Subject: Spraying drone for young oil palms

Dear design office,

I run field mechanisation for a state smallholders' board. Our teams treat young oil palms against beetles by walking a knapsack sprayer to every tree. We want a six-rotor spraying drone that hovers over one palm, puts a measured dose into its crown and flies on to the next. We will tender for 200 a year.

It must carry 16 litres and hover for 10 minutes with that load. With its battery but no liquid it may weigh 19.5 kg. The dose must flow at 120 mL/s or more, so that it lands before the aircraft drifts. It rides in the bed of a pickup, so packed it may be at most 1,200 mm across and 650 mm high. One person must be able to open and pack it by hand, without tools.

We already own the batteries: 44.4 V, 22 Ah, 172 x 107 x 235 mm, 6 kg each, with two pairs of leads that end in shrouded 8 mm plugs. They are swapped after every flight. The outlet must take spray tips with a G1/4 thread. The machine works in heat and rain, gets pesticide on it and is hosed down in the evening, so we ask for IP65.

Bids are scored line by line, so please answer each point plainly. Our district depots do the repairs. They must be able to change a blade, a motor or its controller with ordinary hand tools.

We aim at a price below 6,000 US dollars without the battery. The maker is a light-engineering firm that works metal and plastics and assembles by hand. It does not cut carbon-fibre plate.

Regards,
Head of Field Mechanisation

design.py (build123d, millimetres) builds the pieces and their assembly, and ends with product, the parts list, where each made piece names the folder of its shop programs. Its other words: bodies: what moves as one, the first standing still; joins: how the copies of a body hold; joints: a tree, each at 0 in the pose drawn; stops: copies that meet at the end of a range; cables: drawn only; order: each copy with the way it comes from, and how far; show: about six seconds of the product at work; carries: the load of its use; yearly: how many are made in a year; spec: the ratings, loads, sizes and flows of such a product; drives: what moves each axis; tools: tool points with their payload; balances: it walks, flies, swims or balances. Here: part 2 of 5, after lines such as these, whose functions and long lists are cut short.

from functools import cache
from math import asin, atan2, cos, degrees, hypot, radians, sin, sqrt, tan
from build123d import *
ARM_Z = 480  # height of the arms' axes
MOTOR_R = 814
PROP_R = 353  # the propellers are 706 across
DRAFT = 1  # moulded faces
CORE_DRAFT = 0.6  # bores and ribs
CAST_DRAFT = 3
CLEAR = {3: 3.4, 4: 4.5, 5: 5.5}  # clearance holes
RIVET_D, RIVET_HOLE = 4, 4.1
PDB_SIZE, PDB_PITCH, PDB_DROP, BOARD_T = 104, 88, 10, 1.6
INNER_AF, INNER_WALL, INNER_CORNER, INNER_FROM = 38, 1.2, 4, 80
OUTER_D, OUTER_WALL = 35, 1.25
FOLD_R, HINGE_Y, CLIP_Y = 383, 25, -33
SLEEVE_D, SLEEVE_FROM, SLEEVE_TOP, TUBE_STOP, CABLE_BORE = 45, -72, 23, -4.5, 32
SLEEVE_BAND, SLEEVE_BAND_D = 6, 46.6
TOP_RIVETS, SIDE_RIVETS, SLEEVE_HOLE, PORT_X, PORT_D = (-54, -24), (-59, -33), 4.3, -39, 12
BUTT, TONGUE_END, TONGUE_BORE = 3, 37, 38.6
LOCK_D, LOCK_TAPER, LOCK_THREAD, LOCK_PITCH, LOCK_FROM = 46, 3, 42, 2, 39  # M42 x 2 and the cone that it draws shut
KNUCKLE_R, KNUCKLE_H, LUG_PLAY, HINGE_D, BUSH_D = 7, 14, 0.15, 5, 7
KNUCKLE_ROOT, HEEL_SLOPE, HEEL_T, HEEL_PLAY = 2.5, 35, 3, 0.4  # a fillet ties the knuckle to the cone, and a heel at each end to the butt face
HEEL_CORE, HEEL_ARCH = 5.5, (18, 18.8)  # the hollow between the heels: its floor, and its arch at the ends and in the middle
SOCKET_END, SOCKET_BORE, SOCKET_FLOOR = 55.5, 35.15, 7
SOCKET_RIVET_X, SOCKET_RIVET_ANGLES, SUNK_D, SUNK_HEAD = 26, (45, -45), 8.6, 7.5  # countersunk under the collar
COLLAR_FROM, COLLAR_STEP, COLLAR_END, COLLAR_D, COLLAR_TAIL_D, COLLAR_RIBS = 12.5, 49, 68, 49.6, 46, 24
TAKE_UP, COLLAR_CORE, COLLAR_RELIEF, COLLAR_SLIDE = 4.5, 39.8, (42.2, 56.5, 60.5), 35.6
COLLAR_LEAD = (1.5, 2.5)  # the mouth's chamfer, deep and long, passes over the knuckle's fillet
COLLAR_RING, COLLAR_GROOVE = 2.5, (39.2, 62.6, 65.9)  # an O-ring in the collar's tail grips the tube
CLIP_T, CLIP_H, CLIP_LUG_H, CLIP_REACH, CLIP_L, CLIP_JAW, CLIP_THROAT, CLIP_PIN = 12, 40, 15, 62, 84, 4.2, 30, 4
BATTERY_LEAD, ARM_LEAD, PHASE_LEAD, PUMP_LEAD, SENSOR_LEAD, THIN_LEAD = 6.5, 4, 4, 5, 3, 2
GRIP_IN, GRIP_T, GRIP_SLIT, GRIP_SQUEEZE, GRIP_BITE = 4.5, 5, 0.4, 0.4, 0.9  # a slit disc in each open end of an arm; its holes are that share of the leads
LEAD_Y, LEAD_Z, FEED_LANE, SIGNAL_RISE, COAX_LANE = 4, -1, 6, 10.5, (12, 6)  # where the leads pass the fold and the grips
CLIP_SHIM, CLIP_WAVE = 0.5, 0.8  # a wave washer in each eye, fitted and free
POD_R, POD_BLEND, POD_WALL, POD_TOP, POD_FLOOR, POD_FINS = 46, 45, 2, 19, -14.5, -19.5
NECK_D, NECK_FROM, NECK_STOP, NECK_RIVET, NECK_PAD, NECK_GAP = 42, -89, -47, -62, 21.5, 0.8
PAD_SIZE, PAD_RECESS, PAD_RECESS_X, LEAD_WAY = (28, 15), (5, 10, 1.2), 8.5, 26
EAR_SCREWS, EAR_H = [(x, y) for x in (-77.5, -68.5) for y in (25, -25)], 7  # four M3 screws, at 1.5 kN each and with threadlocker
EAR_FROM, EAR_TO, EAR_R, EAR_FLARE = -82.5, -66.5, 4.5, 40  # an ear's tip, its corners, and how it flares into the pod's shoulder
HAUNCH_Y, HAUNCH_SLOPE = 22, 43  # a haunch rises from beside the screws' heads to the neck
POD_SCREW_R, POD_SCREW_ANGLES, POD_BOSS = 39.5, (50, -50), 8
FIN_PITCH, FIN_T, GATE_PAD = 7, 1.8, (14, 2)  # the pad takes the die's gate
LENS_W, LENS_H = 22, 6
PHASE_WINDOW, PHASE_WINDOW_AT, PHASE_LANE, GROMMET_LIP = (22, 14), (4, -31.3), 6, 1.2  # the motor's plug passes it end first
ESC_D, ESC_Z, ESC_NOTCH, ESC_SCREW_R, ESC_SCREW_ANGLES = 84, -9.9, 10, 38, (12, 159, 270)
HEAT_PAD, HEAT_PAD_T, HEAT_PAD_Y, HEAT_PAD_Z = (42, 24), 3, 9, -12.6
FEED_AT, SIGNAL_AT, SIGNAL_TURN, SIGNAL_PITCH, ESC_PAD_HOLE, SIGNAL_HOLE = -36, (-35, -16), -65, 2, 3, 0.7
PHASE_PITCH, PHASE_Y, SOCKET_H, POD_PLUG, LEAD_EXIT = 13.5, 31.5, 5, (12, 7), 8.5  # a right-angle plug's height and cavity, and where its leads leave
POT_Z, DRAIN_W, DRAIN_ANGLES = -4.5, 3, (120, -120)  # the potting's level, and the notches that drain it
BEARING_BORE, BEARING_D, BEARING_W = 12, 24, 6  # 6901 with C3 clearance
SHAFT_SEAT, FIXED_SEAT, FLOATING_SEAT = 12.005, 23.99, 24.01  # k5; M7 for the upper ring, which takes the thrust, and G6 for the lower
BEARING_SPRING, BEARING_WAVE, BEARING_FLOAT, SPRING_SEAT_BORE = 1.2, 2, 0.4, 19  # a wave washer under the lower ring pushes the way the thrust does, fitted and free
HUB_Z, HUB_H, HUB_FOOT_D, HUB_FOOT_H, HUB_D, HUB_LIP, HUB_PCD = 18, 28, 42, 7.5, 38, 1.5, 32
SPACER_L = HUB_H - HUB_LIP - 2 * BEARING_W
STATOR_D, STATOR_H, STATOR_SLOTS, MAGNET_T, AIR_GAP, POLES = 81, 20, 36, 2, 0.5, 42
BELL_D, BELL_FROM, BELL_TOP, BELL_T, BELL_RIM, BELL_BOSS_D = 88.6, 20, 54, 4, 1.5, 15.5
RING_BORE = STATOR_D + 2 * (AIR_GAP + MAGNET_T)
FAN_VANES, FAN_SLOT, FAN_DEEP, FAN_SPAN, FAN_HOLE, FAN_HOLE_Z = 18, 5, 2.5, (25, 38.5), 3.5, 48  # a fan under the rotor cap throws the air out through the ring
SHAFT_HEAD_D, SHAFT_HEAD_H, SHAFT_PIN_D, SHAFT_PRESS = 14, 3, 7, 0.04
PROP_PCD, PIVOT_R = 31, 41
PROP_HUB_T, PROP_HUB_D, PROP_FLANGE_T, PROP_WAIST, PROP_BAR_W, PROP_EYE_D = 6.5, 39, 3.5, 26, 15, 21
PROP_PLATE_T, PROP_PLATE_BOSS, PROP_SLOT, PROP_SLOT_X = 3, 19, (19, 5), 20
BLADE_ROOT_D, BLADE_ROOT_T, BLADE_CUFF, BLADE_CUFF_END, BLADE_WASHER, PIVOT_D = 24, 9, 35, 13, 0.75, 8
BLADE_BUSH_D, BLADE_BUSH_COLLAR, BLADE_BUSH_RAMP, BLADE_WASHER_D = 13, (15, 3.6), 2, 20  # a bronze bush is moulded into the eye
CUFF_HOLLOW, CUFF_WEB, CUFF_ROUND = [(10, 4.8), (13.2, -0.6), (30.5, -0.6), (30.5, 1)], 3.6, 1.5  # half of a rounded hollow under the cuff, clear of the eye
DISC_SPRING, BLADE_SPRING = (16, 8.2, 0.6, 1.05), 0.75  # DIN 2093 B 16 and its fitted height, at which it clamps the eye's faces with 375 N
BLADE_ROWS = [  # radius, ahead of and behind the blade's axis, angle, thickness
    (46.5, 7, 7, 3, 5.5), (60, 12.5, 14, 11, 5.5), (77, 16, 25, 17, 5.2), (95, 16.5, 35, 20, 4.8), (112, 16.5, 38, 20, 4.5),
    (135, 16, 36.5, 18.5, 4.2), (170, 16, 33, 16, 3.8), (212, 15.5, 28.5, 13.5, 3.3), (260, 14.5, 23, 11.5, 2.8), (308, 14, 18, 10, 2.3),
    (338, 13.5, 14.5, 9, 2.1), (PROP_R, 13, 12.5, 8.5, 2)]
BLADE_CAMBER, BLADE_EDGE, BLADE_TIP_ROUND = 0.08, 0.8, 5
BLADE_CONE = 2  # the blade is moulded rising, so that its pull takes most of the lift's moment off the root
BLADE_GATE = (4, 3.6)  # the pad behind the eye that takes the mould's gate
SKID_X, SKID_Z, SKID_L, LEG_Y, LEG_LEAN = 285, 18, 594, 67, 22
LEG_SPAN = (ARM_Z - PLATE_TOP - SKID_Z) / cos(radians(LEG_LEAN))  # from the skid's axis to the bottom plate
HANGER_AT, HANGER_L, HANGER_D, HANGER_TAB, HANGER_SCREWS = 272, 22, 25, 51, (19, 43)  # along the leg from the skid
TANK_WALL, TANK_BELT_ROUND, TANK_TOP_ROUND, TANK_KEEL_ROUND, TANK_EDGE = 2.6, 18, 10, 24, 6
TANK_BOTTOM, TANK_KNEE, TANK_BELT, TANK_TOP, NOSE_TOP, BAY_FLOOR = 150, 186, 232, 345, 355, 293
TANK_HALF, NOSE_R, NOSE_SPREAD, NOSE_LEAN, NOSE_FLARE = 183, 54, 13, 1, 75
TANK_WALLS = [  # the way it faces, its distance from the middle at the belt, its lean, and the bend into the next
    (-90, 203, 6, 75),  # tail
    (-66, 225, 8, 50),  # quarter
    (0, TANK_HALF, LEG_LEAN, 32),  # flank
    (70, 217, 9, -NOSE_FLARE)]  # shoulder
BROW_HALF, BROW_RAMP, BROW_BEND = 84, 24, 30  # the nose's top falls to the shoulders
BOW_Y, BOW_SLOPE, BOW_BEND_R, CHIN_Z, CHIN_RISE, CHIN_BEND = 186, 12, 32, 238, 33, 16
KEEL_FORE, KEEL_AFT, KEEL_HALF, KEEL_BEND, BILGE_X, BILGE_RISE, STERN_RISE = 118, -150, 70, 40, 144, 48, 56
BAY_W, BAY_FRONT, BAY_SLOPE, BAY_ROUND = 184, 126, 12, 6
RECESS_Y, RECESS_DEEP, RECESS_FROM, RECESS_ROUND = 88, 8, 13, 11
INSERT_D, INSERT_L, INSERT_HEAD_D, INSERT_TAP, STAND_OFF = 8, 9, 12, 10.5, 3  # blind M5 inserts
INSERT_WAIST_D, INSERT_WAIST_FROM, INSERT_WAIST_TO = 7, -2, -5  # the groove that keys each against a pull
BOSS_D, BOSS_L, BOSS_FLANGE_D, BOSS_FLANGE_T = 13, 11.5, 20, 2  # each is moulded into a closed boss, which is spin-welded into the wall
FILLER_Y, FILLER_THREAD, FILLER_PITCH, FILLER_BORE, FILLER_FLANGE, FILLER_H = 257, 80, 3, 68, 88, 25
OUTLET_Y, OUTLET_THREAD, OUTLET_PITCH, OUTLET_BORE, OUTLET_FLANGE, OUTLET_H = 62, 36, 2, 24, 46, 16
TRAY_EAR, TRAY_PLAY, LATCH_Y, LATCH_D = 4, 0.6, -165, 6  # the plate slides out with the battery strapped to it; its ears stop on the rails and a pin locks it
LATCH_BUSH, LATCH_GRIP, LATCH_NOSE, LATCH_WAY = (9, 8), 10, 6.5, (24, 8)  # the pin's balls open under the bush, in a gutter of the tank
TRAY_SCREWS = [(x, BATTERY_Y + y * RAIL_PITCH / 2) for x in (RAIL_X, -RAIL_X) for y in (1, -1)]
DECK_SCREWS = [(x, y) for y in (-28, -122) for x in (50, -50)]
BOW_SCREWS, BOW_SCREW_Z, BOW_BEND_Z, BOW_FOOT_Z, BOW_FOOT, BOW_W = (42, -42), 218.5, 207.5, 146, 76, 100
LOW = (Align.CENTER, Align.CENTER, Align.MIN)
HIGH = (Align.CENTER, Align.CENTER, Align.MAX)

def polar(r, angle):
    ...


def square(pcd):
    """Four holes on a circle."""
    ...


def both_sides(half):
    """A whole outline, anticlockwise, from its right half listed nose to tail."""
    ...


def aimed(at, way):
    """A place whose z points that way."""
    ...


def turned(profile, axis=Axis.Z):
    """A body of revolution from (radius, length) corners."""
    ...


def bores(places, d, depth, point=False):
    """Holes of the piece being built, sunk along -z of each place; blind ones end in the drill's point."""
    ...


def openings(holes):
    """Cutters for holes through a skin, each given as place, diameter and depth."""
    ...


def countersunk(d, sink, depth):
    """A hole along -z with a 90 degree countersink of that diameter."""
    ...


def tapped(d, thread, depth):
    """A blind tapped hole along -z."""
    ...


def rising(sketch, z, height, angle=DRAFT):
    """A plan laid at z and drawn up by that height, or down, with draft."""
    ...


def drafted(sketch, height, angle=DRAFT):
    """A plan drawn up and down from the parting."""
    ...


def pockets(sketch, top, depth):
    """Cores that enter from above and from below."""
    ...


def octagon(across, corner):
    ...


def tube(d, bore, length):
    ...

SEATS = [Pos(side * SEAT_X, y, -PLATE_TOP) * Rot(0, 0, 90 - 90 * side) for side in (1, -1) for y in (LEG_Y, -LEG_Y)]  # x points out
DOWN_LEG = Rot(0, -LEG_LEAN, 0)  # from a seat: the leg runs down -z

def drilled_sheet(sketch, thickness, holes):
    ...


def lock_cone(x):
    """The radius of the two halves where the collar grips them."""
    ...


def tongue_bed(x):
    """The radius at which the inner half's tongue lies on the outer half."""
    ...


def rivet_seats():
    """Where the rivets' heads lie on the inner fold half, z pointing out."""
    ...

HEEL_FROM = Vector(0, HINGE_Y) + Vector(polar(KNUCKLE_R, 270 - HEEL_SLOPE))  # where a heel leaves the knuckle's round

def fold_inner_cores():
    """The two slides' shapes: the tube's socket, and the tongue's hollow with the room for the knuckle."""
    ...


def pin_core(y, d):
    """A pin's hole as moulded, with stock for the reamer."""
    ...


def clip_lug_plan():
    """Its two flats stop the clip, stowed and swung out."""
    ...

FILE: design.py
@cache
def fold_inner_moulding():
    """Its origin is on the arm's axis, abreast of the hinge."""
    with BuildSketch() as cheek:
        Polygon((-27, 16), (-27, 27), (-19, HINGE_Y + KNUCKLE_R), (0, HINGE_Y + KNUCKLE_R), (0, HINGE_Y), (BUTT, HINGE_Y), (BUTT, -25),
                (-7, -25), (-7, -5), (-17, 3), (-17, 16), align=None)
        with Locations((0, HINGE_Y)):
            Circle(KNUCKLE_R)
    with BuildSketch() as fan:  # pockets behind the hinge, with two parallel slanting ribs left between them
        Polygon((-24.5, 18.3), (-24.5, 26), (-18, 29.5), (-5.5, 29.5), (-5.5, 18.3), align=None)
        with Locations((-12.5, 25), (-19, 25)):
            Rectangle(1.6, 18, rotation=-15, mode=Mode.SUBTRACT)
    with BuildSketch() as behind:  # deeper where the knuckle's room ends
        add(fan.sketch)
        Polygon((-13.2, 33), (-7, 17), (0, 17), (0, 33), align=None, mode=Mode.SUBTRACT)
    with BuildSketch() as shoulder:
        with Locations((-10, 14)):
            Rectangle(9, 5)
    with BuildSketch() as corner:
        with Locations((-1, -16.5)):
            Rectangle(3.8, 6)
    with BuildSketch() as over:  # above the knuckle's room
        with Locations((-1, 14.4)):
            Rectangle(3.8, 3)
        with Locations((-1, 17.7)):
            Rectangle(3.4, 4)
    with BuildSketch() as bridge:
        with Locations((-1, 0)):
            Rectangle(3.8, 24)
    with BuildSketch() as wells:  # down to a web on the parting, beside the knuckle's stop and behind the clip's pin
        add(fan.sketch)
        Polygon((-30, 21.3), (-30, 17), (0, 17), (0, 33), (-13.2, 33), (-8.5, 21.3), align=None, mode=Mode.SUBTRACT)
        Polygon((-3.4, -19), (-3.4, -28.6), (5.4, -29.6), (5.4, -27.2), (0.9, -25), (0.4, -19), align=None)
    socket, hollow = fold_inner_cores()
    with BuildPart() as part:
        add(turned(((0, SLEEVE_FROM), (SLEEVE_BAND_D / 2 - 0.6, SLEEVE_FROM), (SLEEVE_BAND_D / 2, SLEEVE_FROM + 0.6), (SLEEVE_BAND_D / 2, SLEEVE_FROM + SLEEVE_BAND),
                    (SLEEVE_D / 2, SLEEVE_FROM + SLEEVE_BAND + 0.8), (SLEEVE_D / 2, BUTT - 1), (LOCK_D / 2, BUTT),
                    (lock_cone(TONGUE_END - 1), TONGUE_END - 1), (lock_cone(TONGUE_END) - 0.5, TONGUE_END), (0, TONGUE_END)), Axis.X))
        with Locations((BUTT, 0, 0)):
            Box(40, 40, 60, align=(Align.MIN, Align.MIN, Align.CENTER), mode=Mode.SUBTRACT)
        with BuildSketch() as pad:
            with Locations(((TOP_RIVETS[0] + TOP_RIVETS[1]) / 2, 0)):
                SlotCenterToCenter(TOP_RIVETS[1] - TOP_RIVETS[0], 10)
            with Locations((PORT_X, 0)):
                Circle(PORT_D / 2 + 3)
        extrude(amount=SLEEVE_TOP, taper=DRAFT)
        for seat in rivet_seats()[2:]:
            add(seat * turned(((0, -3), (5.2, -3), (4.4, 0), (0, 0))))
        add(drafted(cheek.sketch, SLEEVE_TOP + 0.5))
        add(drafted(clip_lug_plan(), CLIP_LUG_H, CORE_DRAFT))
        for plan, depth in ((fan.sketch, 6.5), (behind.sketch, 10), (shoulder.sketch, 5.5), (corner.sketch, 9.5), (over.sketch, 7), (bridge.sketch, 3.5), (wells.sketch, SLEEVE_TOP - 1.3)):
            add(pockets(plan, SLEEVE_TOP, depth), mode=Mode.SUBTRACT)
        add([pin_core(HINGE_Y, HINGE_D), pin_core(CLIP_Y, CLIP_PIN)], mode=Mode.SUBTRACT)
        add([socket, hollow], mode=Mode.SUBTRACT)
    return part.part


def fold_inner_holes():
    return [*[(seat, SLEEVE_HOLE, 5) for seat in rivet_seats()], (Pos(PORT_X, 0, SLEEVE_TOP), PORT_D, 5),
            (Pos(0, HINGE_Y, SLEEVE_TOP + 0.5), HINGE_D + 0.1, 2 * SLEEVE_TOP + 2), (Pos(0, CLIP_Y, CLIP_LUG_H), CLIP_PIN + 0.1, 2 * CLIP_LUG_H + 1)]


@cache
def make_fold_inner():
    with BuildPart() as part:
        add(fold_inner_moulding())
        add(openings(fold_inner_holes()), mode=Mode.SUBTRACT)
    return part.part


def fold_outer_core():
    """The way for the leads, and the socket's rough bore."""
    floor = SOCKET_BORE / 2 - 0.7
    return turned(((0, BUTT), (CABLE_BORE / 2 - 0.2, BUTT), (CABLE_BORE / 2, SOCKET_FLOOR + 0.3), (floor, SOCKET_FLOOR + 0.3), (floor + 0.55, SOCKET_END + 1), (0, SOCKET_END + 1)), Axis.X)


def heel_core():
    """It cores the knuckle's root between the heels, from the butt face."""
    (end, crown), half = HEEL_ARCH, KNUCKLE_H - HEEL_T
    with BuildPart() as core:
        with BuildSketch(Plane.YZ.offset(HEEL_CORE)) as arch:
            with BuildLine():
                Polyline((end, half), (0, half), (0, -half), (end, -half))
                ThreePointArc((end, -half), (crown, 0), (end, half))
            make_face()
            fillet(arch.vertices(), 1)
        extrude(amount=HEEL_CORE + KNUCKLE_R, dir=(-1, 0, 0))
        draft(core.faces() - core.faces().filter_by(Axis.X), Plane.YZ.offset(HEEL_CORE), CORE_DRAFT)
        fillet(core.faces().sort_by(Axis.X)[-1].edges(), 0.8)
    return core.part


LOCK_STEP, LOCK_TO = TONGUE_END + 0.5, SOCKET_END - 1.3  # where the cone and the thread end
SOCKET_RIVETS = [Rot(angle, 0, 0) * aimed((SOCKET_RIVET_X, lock_cone(SOCKET_RIVET_X), 0), (0, 1, 0)) for angle in SOCKET_RIVET_ANGLES]


@cache
def fold_outer_blank():
    with BuildSketch() as knuckle:
        with Locations((0, HINGE_Y)):
            Circle(KNUCKLE_R)
        Polygon(HEEL_FROM, HEEL_FROM + Vector(polar(10, -HEEL_SLOPE)), (KNUCKLE_R + 0.8, 17), (KNUCKLE_R + 0.8, HINGE_Y + KNUCKLE_R), (0, HINGE_Y + KNUCKLE_R), align=None)
    with BuildPart() as part:
        add(turned(((0, BUTT), (LOCK_D / 2, BUTT), (lock_cone(LOCK_STEP), LOCK_STEP), (LOCK_THREAD / 2, LOCK_STEP + 0.5), (LOCK_THREAD / 2, LOCK_TO),
                    (LOCK_THREAD / 2 + LOCK_TO - SOCKET_END, SOCKET_END), (0, SOCKET_END)), Axis.X), rotation=(180, 0, 0))
        with BuildPart(mode=Mode.SUBTRACT):  # the bed of the other half's tongue
            add(turned(((tongue_bed(0), 0), (30, 0), (30, LOCK_STEP), (tongue_bed(LOCK_STEP), LOCK_STEP)), Axis.X))
            split(bisect_by=Plane.XZ.offset(-0.2))
        with Locations((0, HINGE_Y, KNUCKLE_H)):
            Cone(KNUCKLE_R + 0.4, KNUCKLE_R + 0.7, 14, align=LOW, mode=Mode.SUBTRACT)
        with Locations((0, HINGE_Y, -KNUCKLE_H)):
            Cone(KNUCKLE_R + 0.7, KNUCKLE_R + 0.4, 14, align=HIGH, mode=Mode.SUBTRACT)
        add(drafted(knuckle.sketch, KNUCKLE_H, CORE_DRAFT))
        fillet(part.edges(Select.NEW).filter_by_position(Axis.X, KNUCKLE_R + 0.5, KNUCKLE_R + 1), KNUCKLE_ROOT)
        add([fold_outer_core(), heel_core(), pin_core(HINGE_Y, BUSH_D - 0.1)], mode=Mode.SUBTRACT)
    return part.part


SOCKET_PROFILE = ((SOCKET_BORE / 2 + 0.5, SOCKET_END), (SOCKET_BORE / 2, SOCKET_END - 0.5), (SOCKET_BORE / 2, SOCKET_FLOOR), (0, SOCKET_FLOOR))


@cache
def make_fold_outer():
    with BuildPart() as part:
        add(fold_outer_blank())
        add(turned((*SOCKET_PROFILE, (0, SOCKET_END)), Axis.X), mode=Mode.SUBTRACT)
        add(openings([(Pos(0, HINGE_Y, KNUCKLE_H), BUSH_D, 2 * KNUCKLE_H + 1)]), mode=Mode.SUBTRACT)
        add([seat * countersunk(RIVET_HOLE, SUNK_D, 6) for seat in SOCKET_RIVETS], mode=Mode.SUBTRACT)
    return part.part


HINGE_BUSH = (BUSH_D - 0.04, HINGE_D + 0.1, 2 * (KNUCKLE_H + LUG_PLAY))


@cache
def make_hinge_bush():
    return tube(*HINGE_BUSH)  # the bolt clamps it between the cheeks, and the knuckle turns on it


COLLAR_NECK, COLLAR_THREAD = lock_cone(LOCK_STEP + 0.5), (LOCK_FROM + TAKE_UP, COLLAR_RELIEF[1])
COLLAR_CONE = COLLAR_FROM + COLLAR_LEAD[1]
COLLAR_MOUTH = ((lock_cone(COLLAR_FROM) + COLLAR_LEAD[0], COLLAR_FROM), (lock_cone(COLLAR_CONE), COLLAR_CONE), (COLLAR_NECK, LOCK_STEP + 0.5), (COLLAR_NECK, COLLAR_THREAD[0]))
groove = lambda d, start, end: ((d / 2, start), (d / 2, end), (COLLAR_SLIDE / 2, end))
COLLAR_BORE = (*COLLAR_MOUTH, (LOCK_THREAD / 2, COLLAR_THREAD[0] + 0.2), (LOCK_THREAD / 2, COLLAR_THREAD[1]), *groove(*COLLAR_RELIEF),
               (COLLAR_SLIDE / 2, COLLAR_GROOVE[1]), *groove(*COLLAR_GROOVE), (COLLAR_SLIDE / 2, COLLAR_END))


def collar_body(bore):
    """Along z, from the mouth."""
    r, tail = COLLAR_D / 2, COLLAR_TAIL_D / 2
    with BuildPart() as part:
        add(turned(((0, COLLAR_FROM), (r, COLLAR_FROM), (r - 0.4, COLLAR_STEP), (tail + 0.15, COLLAR_STEP + 8), (tail, COLLAR_END - 1), (tail - 1, COLLAR_END), (0, COLLAR_END))))
        with BuildSketch(Plane.XY.offset(COLLAR_FROM)):
            with PolarLocations(r, COLLAR_RIBS):
                Rectangle(2.2, 3.4)
        extrude(amount=COLLAR_STEP - COLLAR_FROM - 2, taper=CORE_DRAFT)
        add(turned(((0, COLLAR_FROM), *bore, (0, COLLAR_END))), mode=Mode.SUBTRACT)
    return part.part


@cache
def make_lock_collar():
    """It seats on the cone alone, which locks itself; its further travel takes up 0.47 on the diameter, for the mouldings' scatter and wear."""
    return collar_body(COLLAR_BORE)


def clip_plan():
    """The clip from the side: x from its pin toward the jaws."""
    bore, outer = OUTER_D / 2 + 0.2, OUTER_D / 2 + CLIP_JAW
    throat = CLIP_REACH + sqrt(bore**2 - (CLIP_THROAT / 2) ** 2)
    with BuildSketch() as plan:
        Polygon(*[(x, side * y) for side in (1, -1) for x, y in
                  ((-CLIP_T / 2, CLIP_H / 2), (12, CLIP_H / 2), (36, 11), (CLIP_REACH - 14, 13), (CLIP_REACH, 13), (throat, CLIP_THROAT / 2 + CLIP_JAW),
                   (CLIP_L - 1.5, CLIP_THROAT / 2 + 8), (CLIP_L, CLIP_THROAT / 2 + 5), (throat, CLIP_THROAT / 2), (CLIP_REACH, 1))[::side]], align=None)
        with Locations((CLIP_REACH, 0)):
            Circle(outer)
            Circle(bore, mode=Mode.SUBTRACT)
        Polygon((CLIP_REACH, 0), (throat, -CLIP_THROAT / 2), (CLIP_L, -CLIP_THROAT / 2 - 5), (CLIP_L, CLIP_THROAT / 2 + 5), (throat, CLIP_THROAT / 2), align=None, mode=Mode.SUBTRACT)
        Rectangle(CLIP_T + 0.2, 2 * (CLIP_LUG_H + CLIP_SHIM), mode=Mode.SUBTRACT)
    return plan.sketch


@cache
def clip_moulding():
    """It lies flat: its pin runs along y."""
    with BuildSketch() as panel:
        Polygon(*[(x, side * y) for side in (1, -1) for x, y in ((8.3, 17.5), (11.5, 17.5), (35.5, 8.5), (43.2, 9.9), (40.8, 3))[::side]], align=None)
        with Locations((19, 0), (29, 0)):
            Rectangle(1.6, 40, mode=Mode.SUBTRACT)
    with BuildPart() as part:
        add(drafted(clip_plan(), CLIP_T / 2, CORE_DRAFT))
        add(pockets(panel.sketch, CLIP_T / 2, CLIP_T / 2 - 1.1), mode=Mode.SUBTRACT)
        with BuildSketch(Plane.XZ):
            Rectangle(CLIP_T, 2 * CLIP_T, align=(Align.MAX, Align.CENTER))
            Circle(CLIP_T / 2 - 0.2, mode=Mode.SUBTRACT)
        extrude(amount=CLIP_H, both=True, mode=Mode.SUBTRACT)
    return part.part


@cache
def make_arm_clip():
    with BuildPart() as part:
        add(clip_moulding())
        add(openings([(aimed((0, CLIP_H / 2, 0), (0, 1, 0)), CLIP_PIN + 0.1, CLIP_H + 1)]), mode=Mode.SUBTRACT)
    return part.part


OUTER_FROM, OUTER_TO = FOLD_R + SOCKET_FLOOR, MOTOR_R + NECK_STOP


def grip(outline, leads):
    """A rubber disc with a hole for each lead (y, z, diameter) and a slit from there to its rim. It is closed round the laid leads and pushed into the tube."""
    with BuildSketch() as sketch:
        add(outline)
        for y, z, d in leads:
            with Locations(Pos(-z, y) * Rot(0, 0, degrees(atan2(y, -z)) if y or z else 0)):
                Circle(GRIP_BITE * d / 2, mode=Mode.SUBTRACT)
                Rectangle(INNER_AF, GRIP_SLIT, align=(Align.MIN, Align.CENTER), mode=Mode.SUBTRACT)
    return drilled_sheet(sketch.sketch, GRIP_T, {})


FEED_Z = ESC_Z + BOARD_T + SOCKET_H + LEAD_EXIT
ROOT_LEADS = [(FEED_LANE, 0, ARM_LEAD), (-FEED_LANE, 0, ARM_LEAD), (0, 0, THIN_LEAD)]


@cache
def make_cable_grip():
    """In the outer tube's end at the pod; it keeps the fold's pull off the controller's plugs."""
    with BuildSketch() as disc:
        Circle(OUTER_D / 2 - OUTER_WALL + GRIP_SQUEEZE)
    return grip(disc.sketch, [(FEED_LANE, FEED_Z, ARM_LEAD), (-FEED_LANE, FEED_Z, ARM_LEAD), (0, SIGNAL_RISE, THIN_LEAD)])


@cache
def make_root_grip():
    """Its fellow closes the inner tube's root."""
    return grip(octagon(INNER_AF - 2 * (INNER_WALL - GRIP_SQUEEZE), INNER_CORNER), ROOT_LEADS)


@cache
def make_antenna_grip():
    """The root grip of the arm that carries the RTK antenna, with a hole for its lead."""
    return grip(octagon(INNER_AF - 2 * (INNER_WALL - GRIP_SQUEEZE), INNER_CORNER), [*ROOT_LEADS, (*COAX_LANE, THIN_LEAD)])


@cache
def make_outer_tube():
    with BuildPart() as part:  # roll-wrapped carbon; the holes are drilled through the fold, and through the pod once the motor stands level
        add(turned(((OUTER_D / 2 - OUTER_WALL, OUTER_FROM), (OUTER_D / 2, OUTER_FROM), (OUTER_D / 2, OUTER_TO), (OUTER_D / 2 - OUTER_WALL, OUTER_TO)), Axis.X))
        add(openings([(Pos(MOTOR_R + NECK_RIVET, 0, OUTER_D / 2), RIVET_HOLE, 3), *[(Pos(FOLD_R, 0, 0) * seat, RIVET_HOLE, 7) for seat in SOCKET_RIVETS]]), mode=Mode.SUBTRACT)
    return part.part


# ---------------------------------------------------------------- motor pod; its origin is where the motor's axis meets the arm's
POD_SCREWS = [polar(POD_SCREW_R, a) for a in POD_SCREW_ANGLES]
ESC_SCREWS = [polar(ESC_SCREW_R, a) for a in ESC_SCREW_ANGLES]
ESC_PHASES = [(k * PHASE_PITCH, PHASE_Y) for k in (-1, 0, 1)]
ESC_TOP = ESC_Z + BOARD_T
ESC_FEED = [(FEED_AT, side * FEED_LANE) for side in (1, -1)]
ESC_SIGNALS = [tuple(Vector(SIGNAL_AT) + Vector(polar(k * SIGNAL_PITCH, SIGNAL_TURN)))[:2] for k in (-1, 0, 1)]
POD_SOCKETS = {"Phase": Pos(0, PHASE_Y, ESC_TOP), "Feed": Pos(FEED_AT, 0, ESC_TOP) * Rot(0, 0, 90), "Signal": Pos(*SIGNAL_AT, ESC_TOP) * Rot(0, 0, SIGNAL_TURN)}
DECK_T = POD_WALL + 0.5  # the upper half's crown


def window_sketch(grown=0):
    with BuildSketch() as sketch:
        SlotOverall(*(size + 2 * grown for size in PHASE_WINDOW))
    return sketch.sketch

def pod_plan(inset=0):
    """Round under the motor, flowing into the neck."""
    half, radius, blend = NECK_D / 2 + 1 - inset, POD_R - inset, POD_BLEND + inset
    start = -sqrt((radius + blend) ** 2 - (half + blend) ** 2)
    joint = Vector(start, half + blend) * (radius / (radius + blend))
    with BuildSketch() as plan:
        with BuildLine():
            Line((start, -half), (start, half))
            ThreePointArc(joint, (radius, 0), (joint.X, -joint.Y))
            for side in (1, -1):
                TangentArc((start, side * half), (joint.X, side * joint.Y), tangent=(1, 0))
        make_face()
    return plan.sketch


@cache
def pod_dish(height):
    """The room in a half, drawn upward from the parting."""
    with BuildSketch() as floor:
        add(pod_plan(POD_WALL + 0.3))
        with Locations((NECK_STOP + POD_WALL + 0.5, 0)):
            Rectangle(4 * POD_R, 4 * POD_R, align=(Align.MIN, Align.CENTER), mode=Mode.INTERSECT)
        fillet(floor.vertices().group_by(Axis.X)[0], 4)
    with BuildSketch() as bosses:
        for at, angle in zip(POD_SCREWS, POD_SCREW_ANGLES):
            with Locations(Vector(at) + Vector(polar(5, angle))):
                SlotCenterToCenter(10, POD_BOSS - 1, rotation=angle)
    with BuildPart() as room:
        add(rising(floor.sketch, 0, height - POD_WALL - 0.5, CAST_DRAFT))
        fillet(room.faces().sort_by(Axis.Z)[-1].edges(), 2)
        add(rising(bosses.sketch, 0, height, -CAST_DRAFT), mode=Mode.SUBTRACT)
    return room.part


@cache
def pod_ears():
    """The ears of one half with their haunches, drawn across the neck and upward from the parting."""
    tip = EAR_SCREWS[0][1] + EAR_R
    root = Vector(EAR_TO, tip) + Vector(polar(12, EAR_FLARE - 90))  # it lies within the shoulder
    top = Vector(HAUNCH_Y, EAR_H) + Vector(polar(10, 90 + HAUNCH_SLOPE))  # it lies within the neck
    with BuildSketch() as plan:
        Polygon(*[(x, side * y) for side in (-1, 1) for x, y in ((root.X, root.Y), (EAR_TO, tip), (EAR_FROM, tip))[::side]], align=None)
        fillet([v for v in plan.vertices() if v.X < root.X - 1], EAR_R)
    with BuildSketch(Plane.YZ) as section:
        Polygon(*[(side * y, z) for side in (1, -1) for y, z in ((tip + 1, 0), (tip + 1, EAR_H), (HAUNCH_Y, EAR_H), (top.X, top.Y))[::side]], align=None)
    with BuildPart() as ears:
        add(rising(plan.sketch, 0, NECK_D / 2, CAST_DRAFT))
        extrude(section.sketch, -NECK_FROM, dir=(-1, 0, 0), mode=Mode.INTERSECT)
    return ears.part


def pod_half(height):
    """What both halves share, drawn upward from the parting: a hollow dish, the neck's half shell and its ears."""
    with BuildSketch() as relief:  # cores out the shoulders beside the tube's end
        add(pod_plan(POD_WALL + 0.3))
        with Locations((NECK_STOP - 6, 0)):
            Rectangle(10.5, 4 * POD_R, mode=Mode.INTERSECT)
        fillet(relief.vertices(), 2)
    with BuildPart() as half:
        add(rising(pod_plan(), 0, height, CAST_DRAFT))
        fillet([e for e in half.faces().sort_by(Axis.Z)[-1].edges() if e.geom_type != GeomType.LINE], 3.5)
        add(turned(((0, NECK_FROM), (NECK_D / 2 - 1.8, NECK_FROM), (NECK_D / 2 - 1.5, NECK_FROM + 4), (NECK_D / 2, NECK_FROM + 5), (NECK_D / 2, NECK_STOP - 4),
                    (NECK_D / 2 - 1.6, NECK_STOP + 1), (0, NECK_STOP + 1.5)), Axis.X))
        add(pod_ears())
        split(bisect_by=Plane.XY)
        add([pod_dish(height), *rising(relief.sketch, 0, height - POD_WALL - 0.8, CAST_DRAFT)], mode=Mode.SUBTRACT)
        add(turned(((0, NECK_FROM - 1), (OUTER_D / 2 + 0.5, NECK_FROM - 1), (OUTER_D / 2 + 0.5, NECK_FROM), (OUTER_D / 2, NECK_FROM + 0.5), (OUTER_D / 2, NECK_STOP),
                    (0, NECK_STOP + 0.6)), Axis.X), mode=Mode.SUBTRACT)
        with Locations((0, POD_R, 0)):
            Box(GATE_PAD[0], 1.5, GATE_PAD[1], align=(Align.CENTER, Align.MAX, Align.MIN))
    return half.part


@cache
def pod_upper_casting():
    with BuildPart() as part:
        add(pod_half(POD_TOP))
        with BuildSketch(Plane.XY.offset(OUTER_D / 2 + 0.5)):
            with Locations((NECK_RIVET, 0)):
                RectangleRounded(*PAD_SIZE, 4)
        extrude(amount=NECK_PAD - OUTER_D / 2 - 0.5, taper=CAST_DRAFT)
        with BuildSketch(Plane.XY.offset(NECK_PAD)):
            with Locations((NECK_RIVET + PAD_RECESS_X, 0), (NECK_RIVET - PAD_RECESS_X, 0)):
                RectangleRounded(*PAD_RECESS[:2], 2)
        extrude(amount=-PAD_RECESS[2], taper=10, mode=Mode.SUBTRACT)
        with Locations((NECK_STOP + 2, 0, 0)):  # the leads come in over the lower half's wall, which dams the potting
            Cylinder(LEAD_WAY / 2, 6, rotation=(0, 90, 0), mode=Mode.SUBTRACT)
        with BuildSketch(Plane.XY.offset(POD_TOP - POD_WALL - 0.5)):
            Circle(HUB_FOOT_D / 2 + 2)
        extrude(amount=-1.5, taper=20)
        with Locations((0, 0, HUB_Z)):  # the stator hub's register
            Cylinder(HUB_FOOT_D / 2 + 0.05, 2, align=LOW, mode=Mode.SUBTRACT)
            Cylinder(BEARING_D / 2 + 0.2, 2 * BEARING_SPRING, mode=Mode.SUBTRACT)  # the seat of the bearings' spring
            Cone(SPRING_SEAT_BORE / 2 + 0.2, SPRING_SEAT_BORE / 2 - 0.1, 4, align=HIGH, mode=Mode.SUBTRACT)
        add(rising(Pos(PHASE_WINDOW_AT) * window_sketch(), POD_TOP, -DECK_T - 1, -CAST_DRAFT), mode=Mode.SUBTRACT)
    return part.part


HUB_SEAT_Z = POD_TOP - POD_WALL - 2  # under the hub screws' heads
POD_TAP, POD_DRILL = 7.5, 10


@cache
def make_pod_upper():
    with BuildPart() as part:
        add(pod_upper_casting())
        add(openings([*[(Pos(x, y, EAR_H), CLEAR[3], EAR_H + 1) for x, y in EAR_SCREWS], *[(Pos(x, y, HUB_Z), CLEAR[3], 4) for x, y in square(HUB_PCD)],
                      (Pos(NECK_RIVET, 0, NECK_PAD), RIVET_HOLE, 5)]), mode=Mode.SUBTRACT)
        add([Pos(x, y) * Rot(180, 0, 0) * tapped(3, POD_TAP, POD_DRILL) for x, y in POD_SCREWS], mode=Mode.SUBTRACT)
    return part.part


@cache
def make_phase_grommet():
    """One of two halves that close round the motor's leads and snap into the window; z = 0 is the crown's top."""
    with BuildPart() as part:
        extrude(window_sketch(0.3), DECK_T, dir=(0, 0, -1))
        for z in (0, -DECK_T - GROMMET_LIP):
            extrude(Pos(0, 0, z) * window_sketch(GROMMET_LIP), GROMMET_LIP, dir=(0, 0, 1))
        with GridLocations(PHASE_LANE, 0, 3, 1):
            Hole(GRIP_BITE * PHASE_LEAD / 2)
        split(bisect_by=Plane.XZ)
    return part.part


def lens_sketch(play=0):
    """A window through the pod's wall, with a flange behind it."""
    with BuildSketch() as sketch:
        Circle(POD_R + 2.5 + play)
        Rectangle(2 * POD_R, LENS_W + 2 * play, align=(Align.MIN, Align.CENTER), mode=Mode.SUBTRACT)
        Circle(POD_R - POD_WALL - 1, mode=Mode.SUBTRACT)
    with BuildSketch() as lens:
        Circle(POD_R + 2.5 + play)
        add(sketch.sketch, mode=Mode.SUBTRACT)
        with Locations((POD_R - 7, 0)):
            Rectangle(20, LENS_W + 6, align=(Align.MIN, Align.CENTER), mode=Mode.INTERSECT)
    return lens.sketch


@cache
def make_pod_lens():
    return drilled_sheet(lens_sketch(), LENS_H, {})


DISH_FLOOR = POD_FLOOR + POD_WALL + 0.5


def board_bosses():
    return [Pos(x, y) * turned(((0, DISH_FLOOR), (4, DISH_FLOOR), (3.5, ESC_Z), (0, ESC_Z))) for x, y in ESC_SCREWS]


def drain_sketch(play=0):
    with BuildSketch() as sketch:
        for angle in DRAIN_ANGLES:
            with Locations(polar(POD_R, angle)):
                Rectangle(8, DRAIN_W + 2 * play, rotation=angle)
    return sketch.sketch


@cache
def pod_lower_casting():
    with BuildSketch() as fins:
        for y in (FIN_PITCH * k for k in range(-5, 6)):
            rear = sqrt((POD_R - 6) ** 2 - y * y)
            front = rear if abs(y) < POD_SCREWS[0][1] - POD_BOSS else min(rear, POD_SCREWS[0][0] - POD_BOSS)
            with Locations(((front - rear) / 2, y)):
                SlotOverall(front + rear, FIN_T + 0.4)
    with BuildSketch() as window:
        with Locations((POD_R, 0)):
            Rectangle(12, LENS_W + 0.2)
    with BuildPart() as part:
        add(mirror(pod_half(-POD_FLOOR), Plane.XY, mode=Mode.PRIVATE))
        add(rising(fins.sketch, POD_FLOOR, POD_FINS - POD_FLOOR, CAST_DRAFT))
        add(board_bosses())
        with Locations(*[(x, y, POD_FLOOR) for x, y in ESC_SCREWS]):
            Cone(3.3, 3.7, POD_FLOOR - POD_FINS, align=HIGH)
        with Locations((NECK_STOP - 2, 0, -NECK_GAP)):  # the gap across which the ears clamp the tube
            Box(60, 80, 2, align=(Align.MAX, Align.CENTER, Align.MIN), mode=Mode.SUBTRACT)
        add(rising(Pos(0, HEAT_PAD_Y) * heat_pad_sketch(0.2), HEAT_PAD_Z, DISH_FLOOR - HEAT_PAD_Z, -CAST_DRAFT), mode=Mode.SUBTRACT)
        add(rising(window.sketch, -LENS_H, LENS_H + 1, -CAST_DRAFT), mode=Mode.SUBTRACT)
        add(rising(drain_sketch(), POT_Z, 1 - POT_Z, -CAST_DRAFT), mode=Mode.SUBTRACT)
    return part.part


ESC_TAP, ESC_DRILL = 5.3, 6.3


@cache
def make_pod_lower():
    with BuildPart() as part:
        add(pod_lower_casting())
        add(openings([*[(Pos(x, y), 3, EAR_H + 1) for x, y in EAR_SCREWS], *[(Pos(x, y), CLEAR[3], 1 - POD_FLOOR) for x, y in POD_SCREWS]]), mode=Mode.SUBTRACT)
        add([Pos(x, y, ESC_Z) * tapped(3, ESC_TAP, ESC_DRILL) for x, y in ESC_SCREWS], mode=Mode.SUBTRACT)
    return part.part


def heat_pad_sketch(play=0):
    with BuildSketch() as sketch:
        RectangleRounded(HEAT_PAD[0] + 2 * play, HEAT_PAD[1] + 2 * play, 6 + play)
    return sketch.sketch


@cache
def make_heat_pad():
    return drilled_sheet(heat_pad_sketch(), HEAT_PAD_T, {})


@cache
def make_controller_board():
    with BuildSketch() as outline:
        Circle(ESC_D / 2)
        for at, angle in zip(POD_SCREWS, POD_SCREW_ANGLES):
            with Locations(Vector(at) + Vector(polar(5, angle))):
                SlotCenterToCenter(10, ESC_NOTCH, rotation=angle, mode=Mode.SUBTRACT)
    return drilled_sheet(outline.sketch, BOARD_T, {3.2: ESC_SCREWS, ESC_PAD_HOLE: ESC_FEED + ESC_PHASES})


@cache
def make_potting():
    """Clear gel over the controller and its solder joints; it flows round the board's parts"""
    with BuildPart() as part:
        add(mirror(pod_dish(-POD_FLOOR), Plane.XY, mode=Mode.PRIVATE))
        split(bisect_by=Plane.XY.offset(POT_Z), keep=Keep.BOTTOM)
        add([*board_bosses(), Pos(0, 0, ESC_Z) * make_controller_board(), Pos(0, HEAT_PAD_Y, HEAT_PAD_Z) * make_heat_pad(), Pos(0, 0, -LENS_H) * make_pod_lens()], mode=Mode.SUBTRACT)
        add([place * socket for place, socket in zip(POD_SOCKETS.values(), (make_phase_socket(), make_feed_socket(), make_signal_socket()))], mode=Mode.SUBTRACT)
        add([Pos(x, y, ESC_TOP) * turned(((0, -3), (2, -3), (2, 0), (2.9, 0), (2.9, 1.7), (0, 1.7))) for x, y in ESC_SCREWS], mode=Mode.SUBTRACT)
    return part.part.solids().sort_by(SortBy.VOLUME)[-1]


# ---------------------------------------------------------------- motor; all of it is turned about z
HUB_OUTSIDE = ((HUB_FOOT_D / 2 - 0.4, 0), (HUB_FOOT_D / 2, 0.4), (HUB_FOOT_D / 2, HUB_FOOT_H), (HUB_D / 2, HUB_FOOT_H), (HUB_D / 2, HUB_H - 1), (HUB_D / 2 - 0.5, HUB_H))
HUB_STEP = HUB_H - HUB_LIP - BEARING_W - 0.5
HUB_INSIDE = ((BEARING_D / 2 + 0.5, 0), (FLOATING_SEAT / 2, 0.5), (FLOATING_SEAT / 2, HUB_STEP), (FIXED_SEAT / 2, HUB_STEP + 0.5), (FIXED_SEAT / 2, HUB_H - HUB_LIP),
              (BEARING_D / 2 - 1.5, HUB_H - HUB_LIP), (BEARING_D / 2 - 1.5, HUB_H))
HUB_TAP, HUB_DRILL = 8, 10
HUB_VENT_R, HUB_VENT_D, HUB_VENT_ANGLES, HUB_INLET_D = HUB_PCD / 2 - 0.5, 4.5, [90 * k + a for k in range(4) for a in (-15, 15)], 4
HUB_VENTS = [polar(HUB_VENT_R, angle) for angle in HUB_VENT_ANGLES]
HUB_INLETS = [aimed((*polar(HUB_FOOT_D / 2, angle), HUB_FOOT_H / 2), (*polar(1, angle), 0)) for angle in HUB_VENT_ANGLES]  # air reaches the vents from under the stator


@cache
def make_stator_hub():
    with BuildPart() as part:
        add(turned((*HUB_OUTSIDE, *HUB_INSIDE[::-1])))
        add([Pos(x, y) * Rot(180, 0, 0) * tapped(3, HUB_TAP, HUB_DRILL) for x, y in square(HUB_PCD)], mode=Mode.SUBTRACT)
        add(openings([(Pos(x, y, HUB_H), HUB_VENT_D, HUB_H + 1) for x, y in HUB_VENTS]), mode=Mode.SUBTRACT)
        add(bores(HUB_INLETS, HUB_INLET_D, HUB_FOOT_D / 2 - HUB_VENT_R, point=True), mode=Mode.SUBTRACT)
    return part.part


INNER_SPACER = (15, BEARING_BORE + 0.2)
OUTER_SPACER = (BEARING_D - 0.1, 21, SPACER_L - BEARING_FLOAT)


@cache
def make_inner_spacer():
    return tube(*INNER_SPACER, SPACER_L)


@cache
def make_outer_spacer():
    return tube(*OUTER_SPACER)  # glued in behind the upper ring; the lower ring floats clear of it


@cache
def make_stator():
    """Laminations with a coil on each tooth; z = 0 is the stack's underside."""
    with BuildPart() as part:
        with BuildSketch():
            Circle(STATOR_D / 2)
            Circle(HUB_D / 2 + 0.03, mode=Mode.SUBTRACT)
            with PolarLocations(STATOR_D / 2, STATOR_SLOTS):
                Rectangle(3, 1.6, mode=Mode.SUBTRACT)
            with PolarLocations(HUB_D / 2 + 5.5, 6):
                SlotOverall(16, 6, rotation=90, mode=Mode.SUBTRACT)
        extrude(amount=STATOR_H)
        add(turned(((29.5, -1.5), (31, -3), (37, -3), (38.5, -1.5), (38.5, STATOR_H + 1.5), (37, STATOR_H + 3), (31, STATOR_H + 3), (29.5, STATOR_H + 1.5))))
    return part.part


@cache
def make_magnet_ring():
    with BuildPart() as part:
        with BuildSketch():
            Circle(RING_BORE / 2 - 0.03)
            Circle(STATOR_D / 2 + AIR_GAP, mode=Mode.SUBTRACT)
            with PolarLocations(STATOR_D / 2 + AIR_GAP, POLES):
                Rectangle(2, 1, mode=Mode.SUBTRACT)
        extrude(amount=STATOR_H)
    return part.part


RING_L = BELL_TOP - BELL_RIM - BELL_FROM
RING_OUTSIDE = ((BELL_D / 2 - 0.3, 0), (BELL_D / 2, 0.3), (BELL_D / 2, RING_L))
RING_INSIDE = ((RING_BORE / 2, 0), (RING_BORE / 2, RING_L - 0.3), (RING_BORE / 2 + 0.3, RING_L))


FAN_ANGLES = [360 / FAN_VANES * k for k in range(FAN_VANES)]
RING_HOLES = [(aimed((*polar(BELL_D / 2, angle), FAN_HOLE_Z - BELL_FROM), (*polar(1, angle), 0)), FAN_HOLE, 2.5) for angle in FAN_ANGLES]


@cache
def make_flux_ring():
    with BuildPart() as part:
        add(turned((*RING_OUTSIDE, *RING_INSIDE[::-1])))
        add(openings(RING_HOLES), mode=Mode.SUBTRACT)
    return part.part


BELL_BOSS = HUB_Z + HUB_H - HUB_LIP - BELL_TOP  # it bears on the upper bearing's inner ring
BELL_OUTSIDE = ((BELL_BOSS_D / 2 - 0.3, BELL_BOSS), (BELL_BOSS_D / 2, BELL_BOSS + 0.3), (BELL_BOSS_D / 2, BELL_BOSS + 2), (BELL_BOSS_D / 2 + 3, -BELL_T - 0.8), (PROP_PCD / 2 + 3.5, -BELL_T - 0.8),
                (PROP_PCD / 2 + 6, -BELL_T), (RING_BORE / 2 - 0.3, -BELL_T), (RING_BORE / 2 - 0.03, -BELL_T + 0.3), (RING_BORE / 2 - 0.03, -BELL_RIM), (BELL_D / 2, -BELL_RIM),
                (BELL_D / 2, -0.8), (BELL_D / 2 - 0.8, 0))
BELL_INSIDE = ((BEARING_BORE / 2, BELL_BOSS), (BEARING_BORE / 2, -0.5), (BEARING_BORE / 2 + 0.5, 0))


@cache
def make_rotor_cap():
    """z = 0 is its top."""
    with BuildPart() as part:
        add(turned((*BELL_OUTSIDE, *BELL_INSIDE[::-1])))
        with BuildSketch(Plane.XY.offset(FAN_DEEP - BELL_T)):  # the vanes stand between these channels
            with PolarLocations(sum(FAN_SPAN) / 2, FAN_VANES):
                SlotCenterToCenter(FAN_SPAN[1] - FAN_SPAN[0], FAN_SLOT)
        extrude(amount=-BELL_T, mode=Mode.SUBTRACT)
        add(openings([(Pos(x, y), 3, BELL_T + 2) for x, y in square(PROP_PCD)]), mode=Mode.SUBTRACT)
    return part.part


BLADE_Z = PROP_HUB_T + BLADE_SPRING + BLADE_WASHER + BLADE_ROOT_T / 2  # over the rotor cap
PIVOT_L = BLADE_SPRING + BLADE_ROOT_T + 2 * BLADE_WASHER
SHAFT_END, SHAFT_TOP = HUB_Z + 0.3 - BELL_TOP, PROP_HUB_T + PIVOT_L + PROP_PLATE_T
SHAFT_PROFILE = ((BEARING_BORE / 2 - 0.5, SHAFT_END), (SHAFT_SEAT / 2, SHAFT_END + 0.5), (SHAFT_SEAT / 2, BELL_BOSS), ((BEARING_BORE + SHAFT_PRESS) / 2, BELL_BOSS + 0.5),
                 ((BEARING_BORE + SHAFT_PRESS) / 2, 0), (SHAFT_HEAD_D / 2 - 0.03, 0), (SHAFT_HEAD_D / 2 - 0.03, SHAFT_HEAD_H - 0.5), (SHAFT_HEAD_D / 2 - 0.5, SHAFT_HEAD_H),
                 (SHAFT_PIN_D / 2 - 0.05, SHAFT_HEAD_H), (SHAFT_PIN_D / 2 - 0.05, SHAFT_TOP - 0.5), (SHAFT_PIN_D / 2 - 0.5, SHAFT_TOP))
SHAFT_TAP, SHAFT_DRILL = 11, 28


@cache
def make_motor_shaft():
    """z = 0 is under its head; the head and the pin above it centre the propeller."""
    with BuildPart() as part:
        add(turned(((0, SHAFT_END), *SHAFT_PROFILE, (0, SHAFT_TOP))))
        add(Pos(0, 0, SHAFT_END) * Rot(180, 0, 0) * tapped(5, SHAFT_TAP, SHAFT_DRILL), mode=Mode.SUBTRACT)
    return part.part


# ---------------------------------------------------------------- propeller; the blades lie along x
PIVOTS = [(PIVOT_R, 0), (-PIVOT_R, 0)]


def bone(middle):
    """A bar with an eye at each blade and a round middle."""
    with BuildSketch() as sketch:
        Rectangle(2 * PIVOT_R, PROP_BAR_W)
        Circle(middle / 2)
        with Locations(*PIVOTS):
            Circle(PROP_EYE_D / 2)
        fillet([v for v in sketch.vertices() if abs(abs(v.Y) - PROP_BAR_W / 2) < 0.01], 4)
    return sketch.sketch


def hub_waist():
    """What is milled down between the eyes."""
    with BuildSketch() as sketch:
        Rectangle(2 * PROP_WAIST, PROP_HUB_D + 2)
    return sketch.sketch


@cache
def make_propeller_hub():
    with BuildPart() as part:
        extrude(bone(PROP_HUB_D), PROP_HUB_T)
        extrude(Pos(0, 0, PROP_FLANGE_T) * hub_waist(), PROP_HUB_T, mode=Mode.SUBTRACT)
        add(openings([(Pos(0, 0, PROP_HUB_T), SHAFT_HEAD_D, 8), *[(Pos(x, y, PROP_HUB_T), 5, 8) for x, y in PIVOTS],
                      *[(Pos(x, y, PROP_HUB_T), CLEAR[3], 8) for x, y in square(PROP_PCD)]]), mode=Mode.SUBTRACT)
    return part.part


def hub_plate_sketch():
    with BuildSketch() as sketch:
        add(bone(PROP_PLATE_BOSS))
        with Locations((PROP_SLOT_X, 0), (-PROP_SLOT_X, 0)):
            RectangleRounded(*PROP_SLOT, 2, mode=Mode.SUBTRACT)
        Circle(SHAFT_PIN_D / 2 + 0.1, mode=Mode.SUBTRACT)
        with Locations(*PIVOTS):
            Circle(CLEAR[5] / 2, mode=Mode.SUBTRACT)
    return sketch.sketch


@cache
def make_hub_plate():
    return drilled_sheet(hub_plate_sketch(), PROP_PLATE_T, {})


PIVOT_SLEEVE = (PIVOT_D - 0.05, 5.2)


@cache
def make_pivot_sleeve():
    return tube(*PIVOT_SLEEVE, PIVOT_L)


def camber_point(row, share, side=0):
    """A point of a blade's section, share of the chord behind the leading edge; side 1 on top, -1 below, 0 on the mean line."""
    r, lead, trail, angle, thick = row
    chord = (lead + trail) / cos(radians(angle))
    t = min(max(share, 0), 1)
    half = 5 * thick * (0.2969 * sqrt(t) - 0.126 * t - 0.3516 * t**2 + 0.2843 * t**3 - 0.1036 * t**4) + BLADE_EDGE / 2 * t
    along, up = (0.3 - share) * chord, 4 * BLADE_CAMBER * chord * (t * (1 - t) - 0.13) + side * half
    return Vector(r - PIVOT_R, lead - (0.3 * chord - along) * cos(radians(angle)) - up * sin(radians(angle)), along * sin(radians(angle)) + up * cos(radians(angle)) + (r - PIVOT_R) * tan(radians(BLADE_CONE)))


def blade_section(row):
    shares = (1, 0.8, 0.6, 0.42, 0.27, 0.15, 0.06, 0.015)
    points = [*[camber_point(row, s, 1) for s in shares], camber_point(row, 0), *[camber_point(row, s, -1) for s in shares[::-1]]]
    return Wire([Edge.make_spline(points, parameters=list(range(len(points)))), Edge.make_line(points[-1], points[0])])


BUSH_OUTSIDE = tuple((d / 2, side * z / 2) for side in (1, -1) for d, z in
                     ((BLADE_BUSH_D, BLADE_ROOT_T), (BLADE_BUSH_D, BLADE_BUSH_COLLAR[1] + 2 * BLADE_BUSH_RAMP), BLADE_BUSH_COLLAR)[::side])


@cache
def make_blade_bush():
    """It spreads the blade's pull over the eye and runs on the sleeve; its collar keys it in the moulding."""
    r, end = PIVOT_D / 2, BLADE_ROOT_T / 2
    return turned((*BUSH_OUTSIDE, (r, -end), (r, end - 0.2), (r + 0.2, end)))


@cache
def cuff_hollow():
    """It brings the cuff down to a wall that cools without voids."""
    floor = BLADE_ROOT_T / 2 - CUFF_WEB - CUFF_ROUND
    with BuildPart() as hollow:
        ConvexPolyhedron([(x + out * (1 if x > BLADE_ROOT_D else -1), y + out * (1 if y > 0 else -1), z) for x, y in CUFF_HOLLOW for out, z in ((0, floor), (0.2, -BLADE_ROOT_T))])
        offset(amount=CUFF_ROUND, kind=Kind.ARC)
        mirror(about=Plane.XZ)
    return hollow.part


@cache
def make_blade_ccw():
    """Its origin is the pivot; the leading edge faces +y. A pair lifts 58 N at 2,550 rpm and 150 N at 4,100 rpm."""
    with BuildSketch() as cuff:
        reach = BLADE_CUFF - BLADE_CUFF_END / 2
        lean = 90 - degrees(asin((BLADE_ROOT_D - BLADE_CUFF_END) / 2 / reach))
        (x0, y0), (x1, y1) = polar(BLADE_ROOT_D / 2, lean), polar(BLADE_CUFF_END / 2, lean)
        Polygon((x0, -y0), (reach + x1, -y1), (reach + x1, y1), (x0, y0), align=None)
        Circle(BLADE_ROOT_D / 2)
        with Locations((reach, 0)):
            Circle(BLADE_CUFF_END / 2)
    with BuildSketch() as tip:
        end, (_, lead, trail, *_) = PROP_R - PIVOT_R, BLADE_ROWS[-1]
        Polygon((-PIVOT_R, -100), (end, -trail), (end, lead), (-PIVOT_R, 100), align=None)
        fillet(tip.vertices().group_by(Axis.X)[-1], BLADE_TIP_ROUND)
    with BuildPart() as part:  # the root bears 1.65 kN and 0.9 N m at full thrust
        add(drafted(cuff.sketch, BLADE_ROOT_T / 2, 3))
        add(Solid.make_loft([blade_section(row) for row in BLADE_ROWS]))
        extrude(tip.sketch, 40, both=True, mode=Mode.INTERSECT)
        with Locations((-BLADE_ROOT_D / 2, 0, 0)):
            Box(1, *BLADE_GATE, align=(Align.MIN, Align.CENTER, Align.CENTER))
        add([turned(((0, BLADE_ROOT_T / 2), *BUSH_OUTSIDE, (0, -BLADE_ROOT_T / 2))), cuff_hollow()], mode=Mode.SUBTRACT)
    return part.part


@cache
def make_blade_cw():
    with BuildPart() as part:
        add(mirror(make_blade_ccw(), Plane.XZ, mode=Mode.PRIVATE))
    return part.part


# ---------------------------------------------------------------- tank
def rounded_hull(half, radius):
    """A faceted body through those corners, grown by a radius that rounds every edge."""
    with BuildPart() as body:
        ConvexPolyhedron(both_sides(half))
        offset(amount=radius, kind=Kind.ARC)
    return body.part


TANK_SIDE = Pos(TANK_HALF, 0, TANK_BELT) * Rot(0, -LEG_LEAN, 0)  # on the right flank: x out, z up the slope
HANGER_OFF = (SKID_X - TANK_SIDE.position.X) * cos(radians(LEG_LEAN)) - (TANK_SIDE.position.Z - SKID_Z) * sin(radians(LEG_LEAN)) + RECESS_DEEP
LEGS = [seat * DOWN_LEG * Pos(0, 0, -LEG_SPAN) for seat in (Pos(0, 0, ARM_Z) * s for s in SEATS)]  # on the skid's axis: z up the leg, x out
HANGERS = [leg * Pos(0, 0, HANGER_AT) * Rot(180 * (k in (1, 2)), 0, 0) for k, leg in enumerate(LEGS)]  # each tab points to the tank's middle
BOW = Pos(0, BOW_Y, TANK_BELT) * Rot(-BOW_SLOPE, 0, 0)  # on the lower front face: y out, z up the slope


def tank_inserts():
    """The seats of the tank's inserts, with z pointing out: legs, battery cradle, pump plate, radar bracket."""
    return [*[h * Pos(-HANGER_OFF, -y, 0) * Rot(0, 90, 0) for h in HANGERS for y in HANGER_SCREWS],
            *[Pos(x, y, BAY_FLOOR) for x, y in TRAY_SCREWS],
            *[Pos(x, y, TANK_BOTTOM) * Rot(180, 0, 0) for x, y in DECK_SCREWS],
            *[BOW * Pos(x, 0, BOW_SCREW_Z - TANK_BELT) * Rot(-90, 0, 0) for x in BOW_SCREWS]]


def bent_profile(corners, inset):
    """An outline through (x, y, bend) corners, set in."""
    with BuildSketch() as sketch:
        Polygon(*[corner[:2] for corner in corners], align=None)
        for x, y, bend in corners:
            if bend:
                fillet(sketch.vertices().sort_by_distance((x, y, 0))[0], bend)
        if inset:
            offset(amount=-inset, kind=Kind.INTERSECTION)
    return sketch.sketch


def tank_walls(inset):
    """The leaning walls, rounded into each other; the nose flares into the shoulders."""
    wall = lambda at, way, far, lean: Plane(Pos(at) * Rot(0, 0, way) * Pos(far, 0, 0) * Rot(0, 90 - lean, 0)).offset(-inset)
    low, high, corner = TANK_BOTTOM - 1, NOSE_TOP + 1, (Align.MIN, Align.MIN, Align.MIN)
    with BuildPart() as nose:
        with Locations((0, 0, low)):
            Box(300, 700, high - low, align=corner)
        split(bisect_by=wall((0, FILLER_Y, NOSE_TOP), NOSE_SPREAD, NOSE_R, NOSE_LEAN), keep=Keep.BOTTOM)
    with BuildPart() as body:
        with Locations((0, -300, low)):
            Box(300, 600, high - low, align=corner)
        for way, far, lean, _ in TANK_WALLS:
            split(bisect_by=wall((0, 0, TANK_BELT), way, far, lean), keep=Keep.BOTTOM)
        add(nose.part)
        mirror(about=Plane.YZ)
        upright = body.edges().filter_by(lambda edge: edge.bounding_box().size.Z > 1).group_by(Axis.Y, tol_digits=2)
        for edges, bend in zip(upright, [*[bend for *_, bend in TANK_WALLS], NOSE_R]):
            fillet(edges, abs(bend - inset))
    return body.part


def tank_keel(inset):
    """The underside: it falls from all sides to the flat round the outlet, and climbs under the nose."""
    bow = lambda z: (BOW_Y + (z - TANK_BELT) * tan(radians(BOW_SLOPE)), z)
    beyond = lambda start, rise: (start[0] + 260 / tan(radians(rise)), start[1] + 260, 0)
    stern, bilge = (KEEL_AFT, TANK_BOTTOM), (BILGE_X, TANK_KNEE)
    side = [beyond(stern, 180 - STERN_RISE), (*stern, KEEL_BEND), (KEEL_FORE, TANK_BOTTOM, KEEL_BEND), (*bow(TANK_KNEE), BOW_BEND_R), (*bow(CHIN_Z), CHIN_BEND), beyond(bow(CHIN_Z), CHIN_RISE)]
    front = both_sides([beyond(bilge, BILGE_RISE), (*bilge, KEEL_BEND), (0, TANK_BOTTOM - (TANK_KNEE - TANK_BOTTOM) * KEEL_HALF / (BILGE_X - KEEL_HALF), 0)])
    with BuildPart() as keel:
        extrude(Plane.YZ * bent_profile(side, inset), 400, both=True)
        extrude(Plane.XZ * bent_profile(front, inset), 700, both=True, mode=Mode.INTERSECT)
        fillet([edge for edge in keel.edges(Select.NEW) if edge.bounding_box().min.Z < NOSE_TOP], TANK_KEEL_ROUND - inset)
    return keel.part

@cache
def tank_body(inset):
    """The tank as a solid, set in from its outer face."""
    brow = both_sides([(BROW_HALF, NOSE_TOP, BROW_BEND), (BROW_HALF + BROW_RAMP, TANK_TOP, BROW_BEND), (300, TANK_TOP, 0), (300, 0, 0)])
    flare, (wide, deep) = 70 * tan(radians(BAY_SLOPE)), LATCH_WAY
    bay = [(BAY_W / 2 - BAY_ROUND + out, y, BAY_FLOOR + BAY_ROUND + up) for out, up in ((0, 0), (flare, 70)) for y in (BAY_FRONT - BAY_ROUND + out, -260)]
    gutter = [(wide / 2 - BAY_ROUND + out, y, BAY_FLOOR - deep + BAY_ROUND + up) for out, up in ((0, 0), (2, 10)) for y in (LATCH_Y + wide / 2 - BAY_ROUND + out, -260)]
    with BuildPart() as recess:
        ConvexPolyhedron([(RECESS_ROUND - RECESS_DEEP + out, side * (RECESS_Y - RECESS_ROUND + out), z) for out in (0, 20) for side in (1, -1) for z in (RECESS_FROM + RECESS_ROUND, 160)])
        offset(amount=RECESS_ROUND + inset, kind=Kind.ARC)
    with BuildPart() as body:
        add(tank_walls(inset))
        extrude(Plane.XZ * bent_profile(brow, inset), 400, both=True, mode=Mode.INTERSECT)
        fillet(body.edges(Select.NEW), TANK_TOP_ROUND - inset)
        add(tank_keel(inset), mode=Mode.INTERSECT)
        fillet(body.edges(Select.NEW), TANK_BELT_ROUND - inset)
        for hollow in (rounded_hull(bay, BAY_ROUND + inset), [Rot(0, 0, turn) * TANK_SIDE * recess.part for turn in (0, 180)], rounded_hull(gutter, BAY_ROUND + inset)):
            add(hollow, mode=Mode.SUBTRACT)
            fillet(body.edges(Select.NEW), TANK_EDGE - inset)
    return body.part


def tank_holes():
    return [(Pos(0, FILLER_Y, NOSE_TOP), FILLER_BORE + 6, 5), (Pos(0, OUTLET_Y, TANK_BOTTOM) * Rot(180, 0, 0), OUTLET_BORE + 6, 5), *[(seat, BOSS_D, 5) for seat in tank_inserts()]]


@cache
def tank_moulding():
    with BuildPart() as part:
        add(tank_body(0))
        add(tank_body(TANK_WALL), mode=Mode.SUBTRACT)
    return part.part


@cache
def make_tank():
    """It holds 16 litres with 1.8 of air over them."""
    with BuildPart() as part:
        add(tank_moulding())
        add(openings(tank_holes()), mode=Mode.SUBTRACT)
    return part.part


INSERT_SHANK = ((INSERT_D / 2, BOSS_FLANGE_T), (INSERT_D / 2, INSERT_WAIST_FROM), (INSERT_WAIST_D / 2, INSERT_WAIST_FROM), (INSERT_WAIST_D / 2, INSERT_WAIST_TO),
                (INSERT_D / 2, INSERT_WAIST_TO), (INSERT_D / 2, -INSERT_L), (0, -INSERT_L))
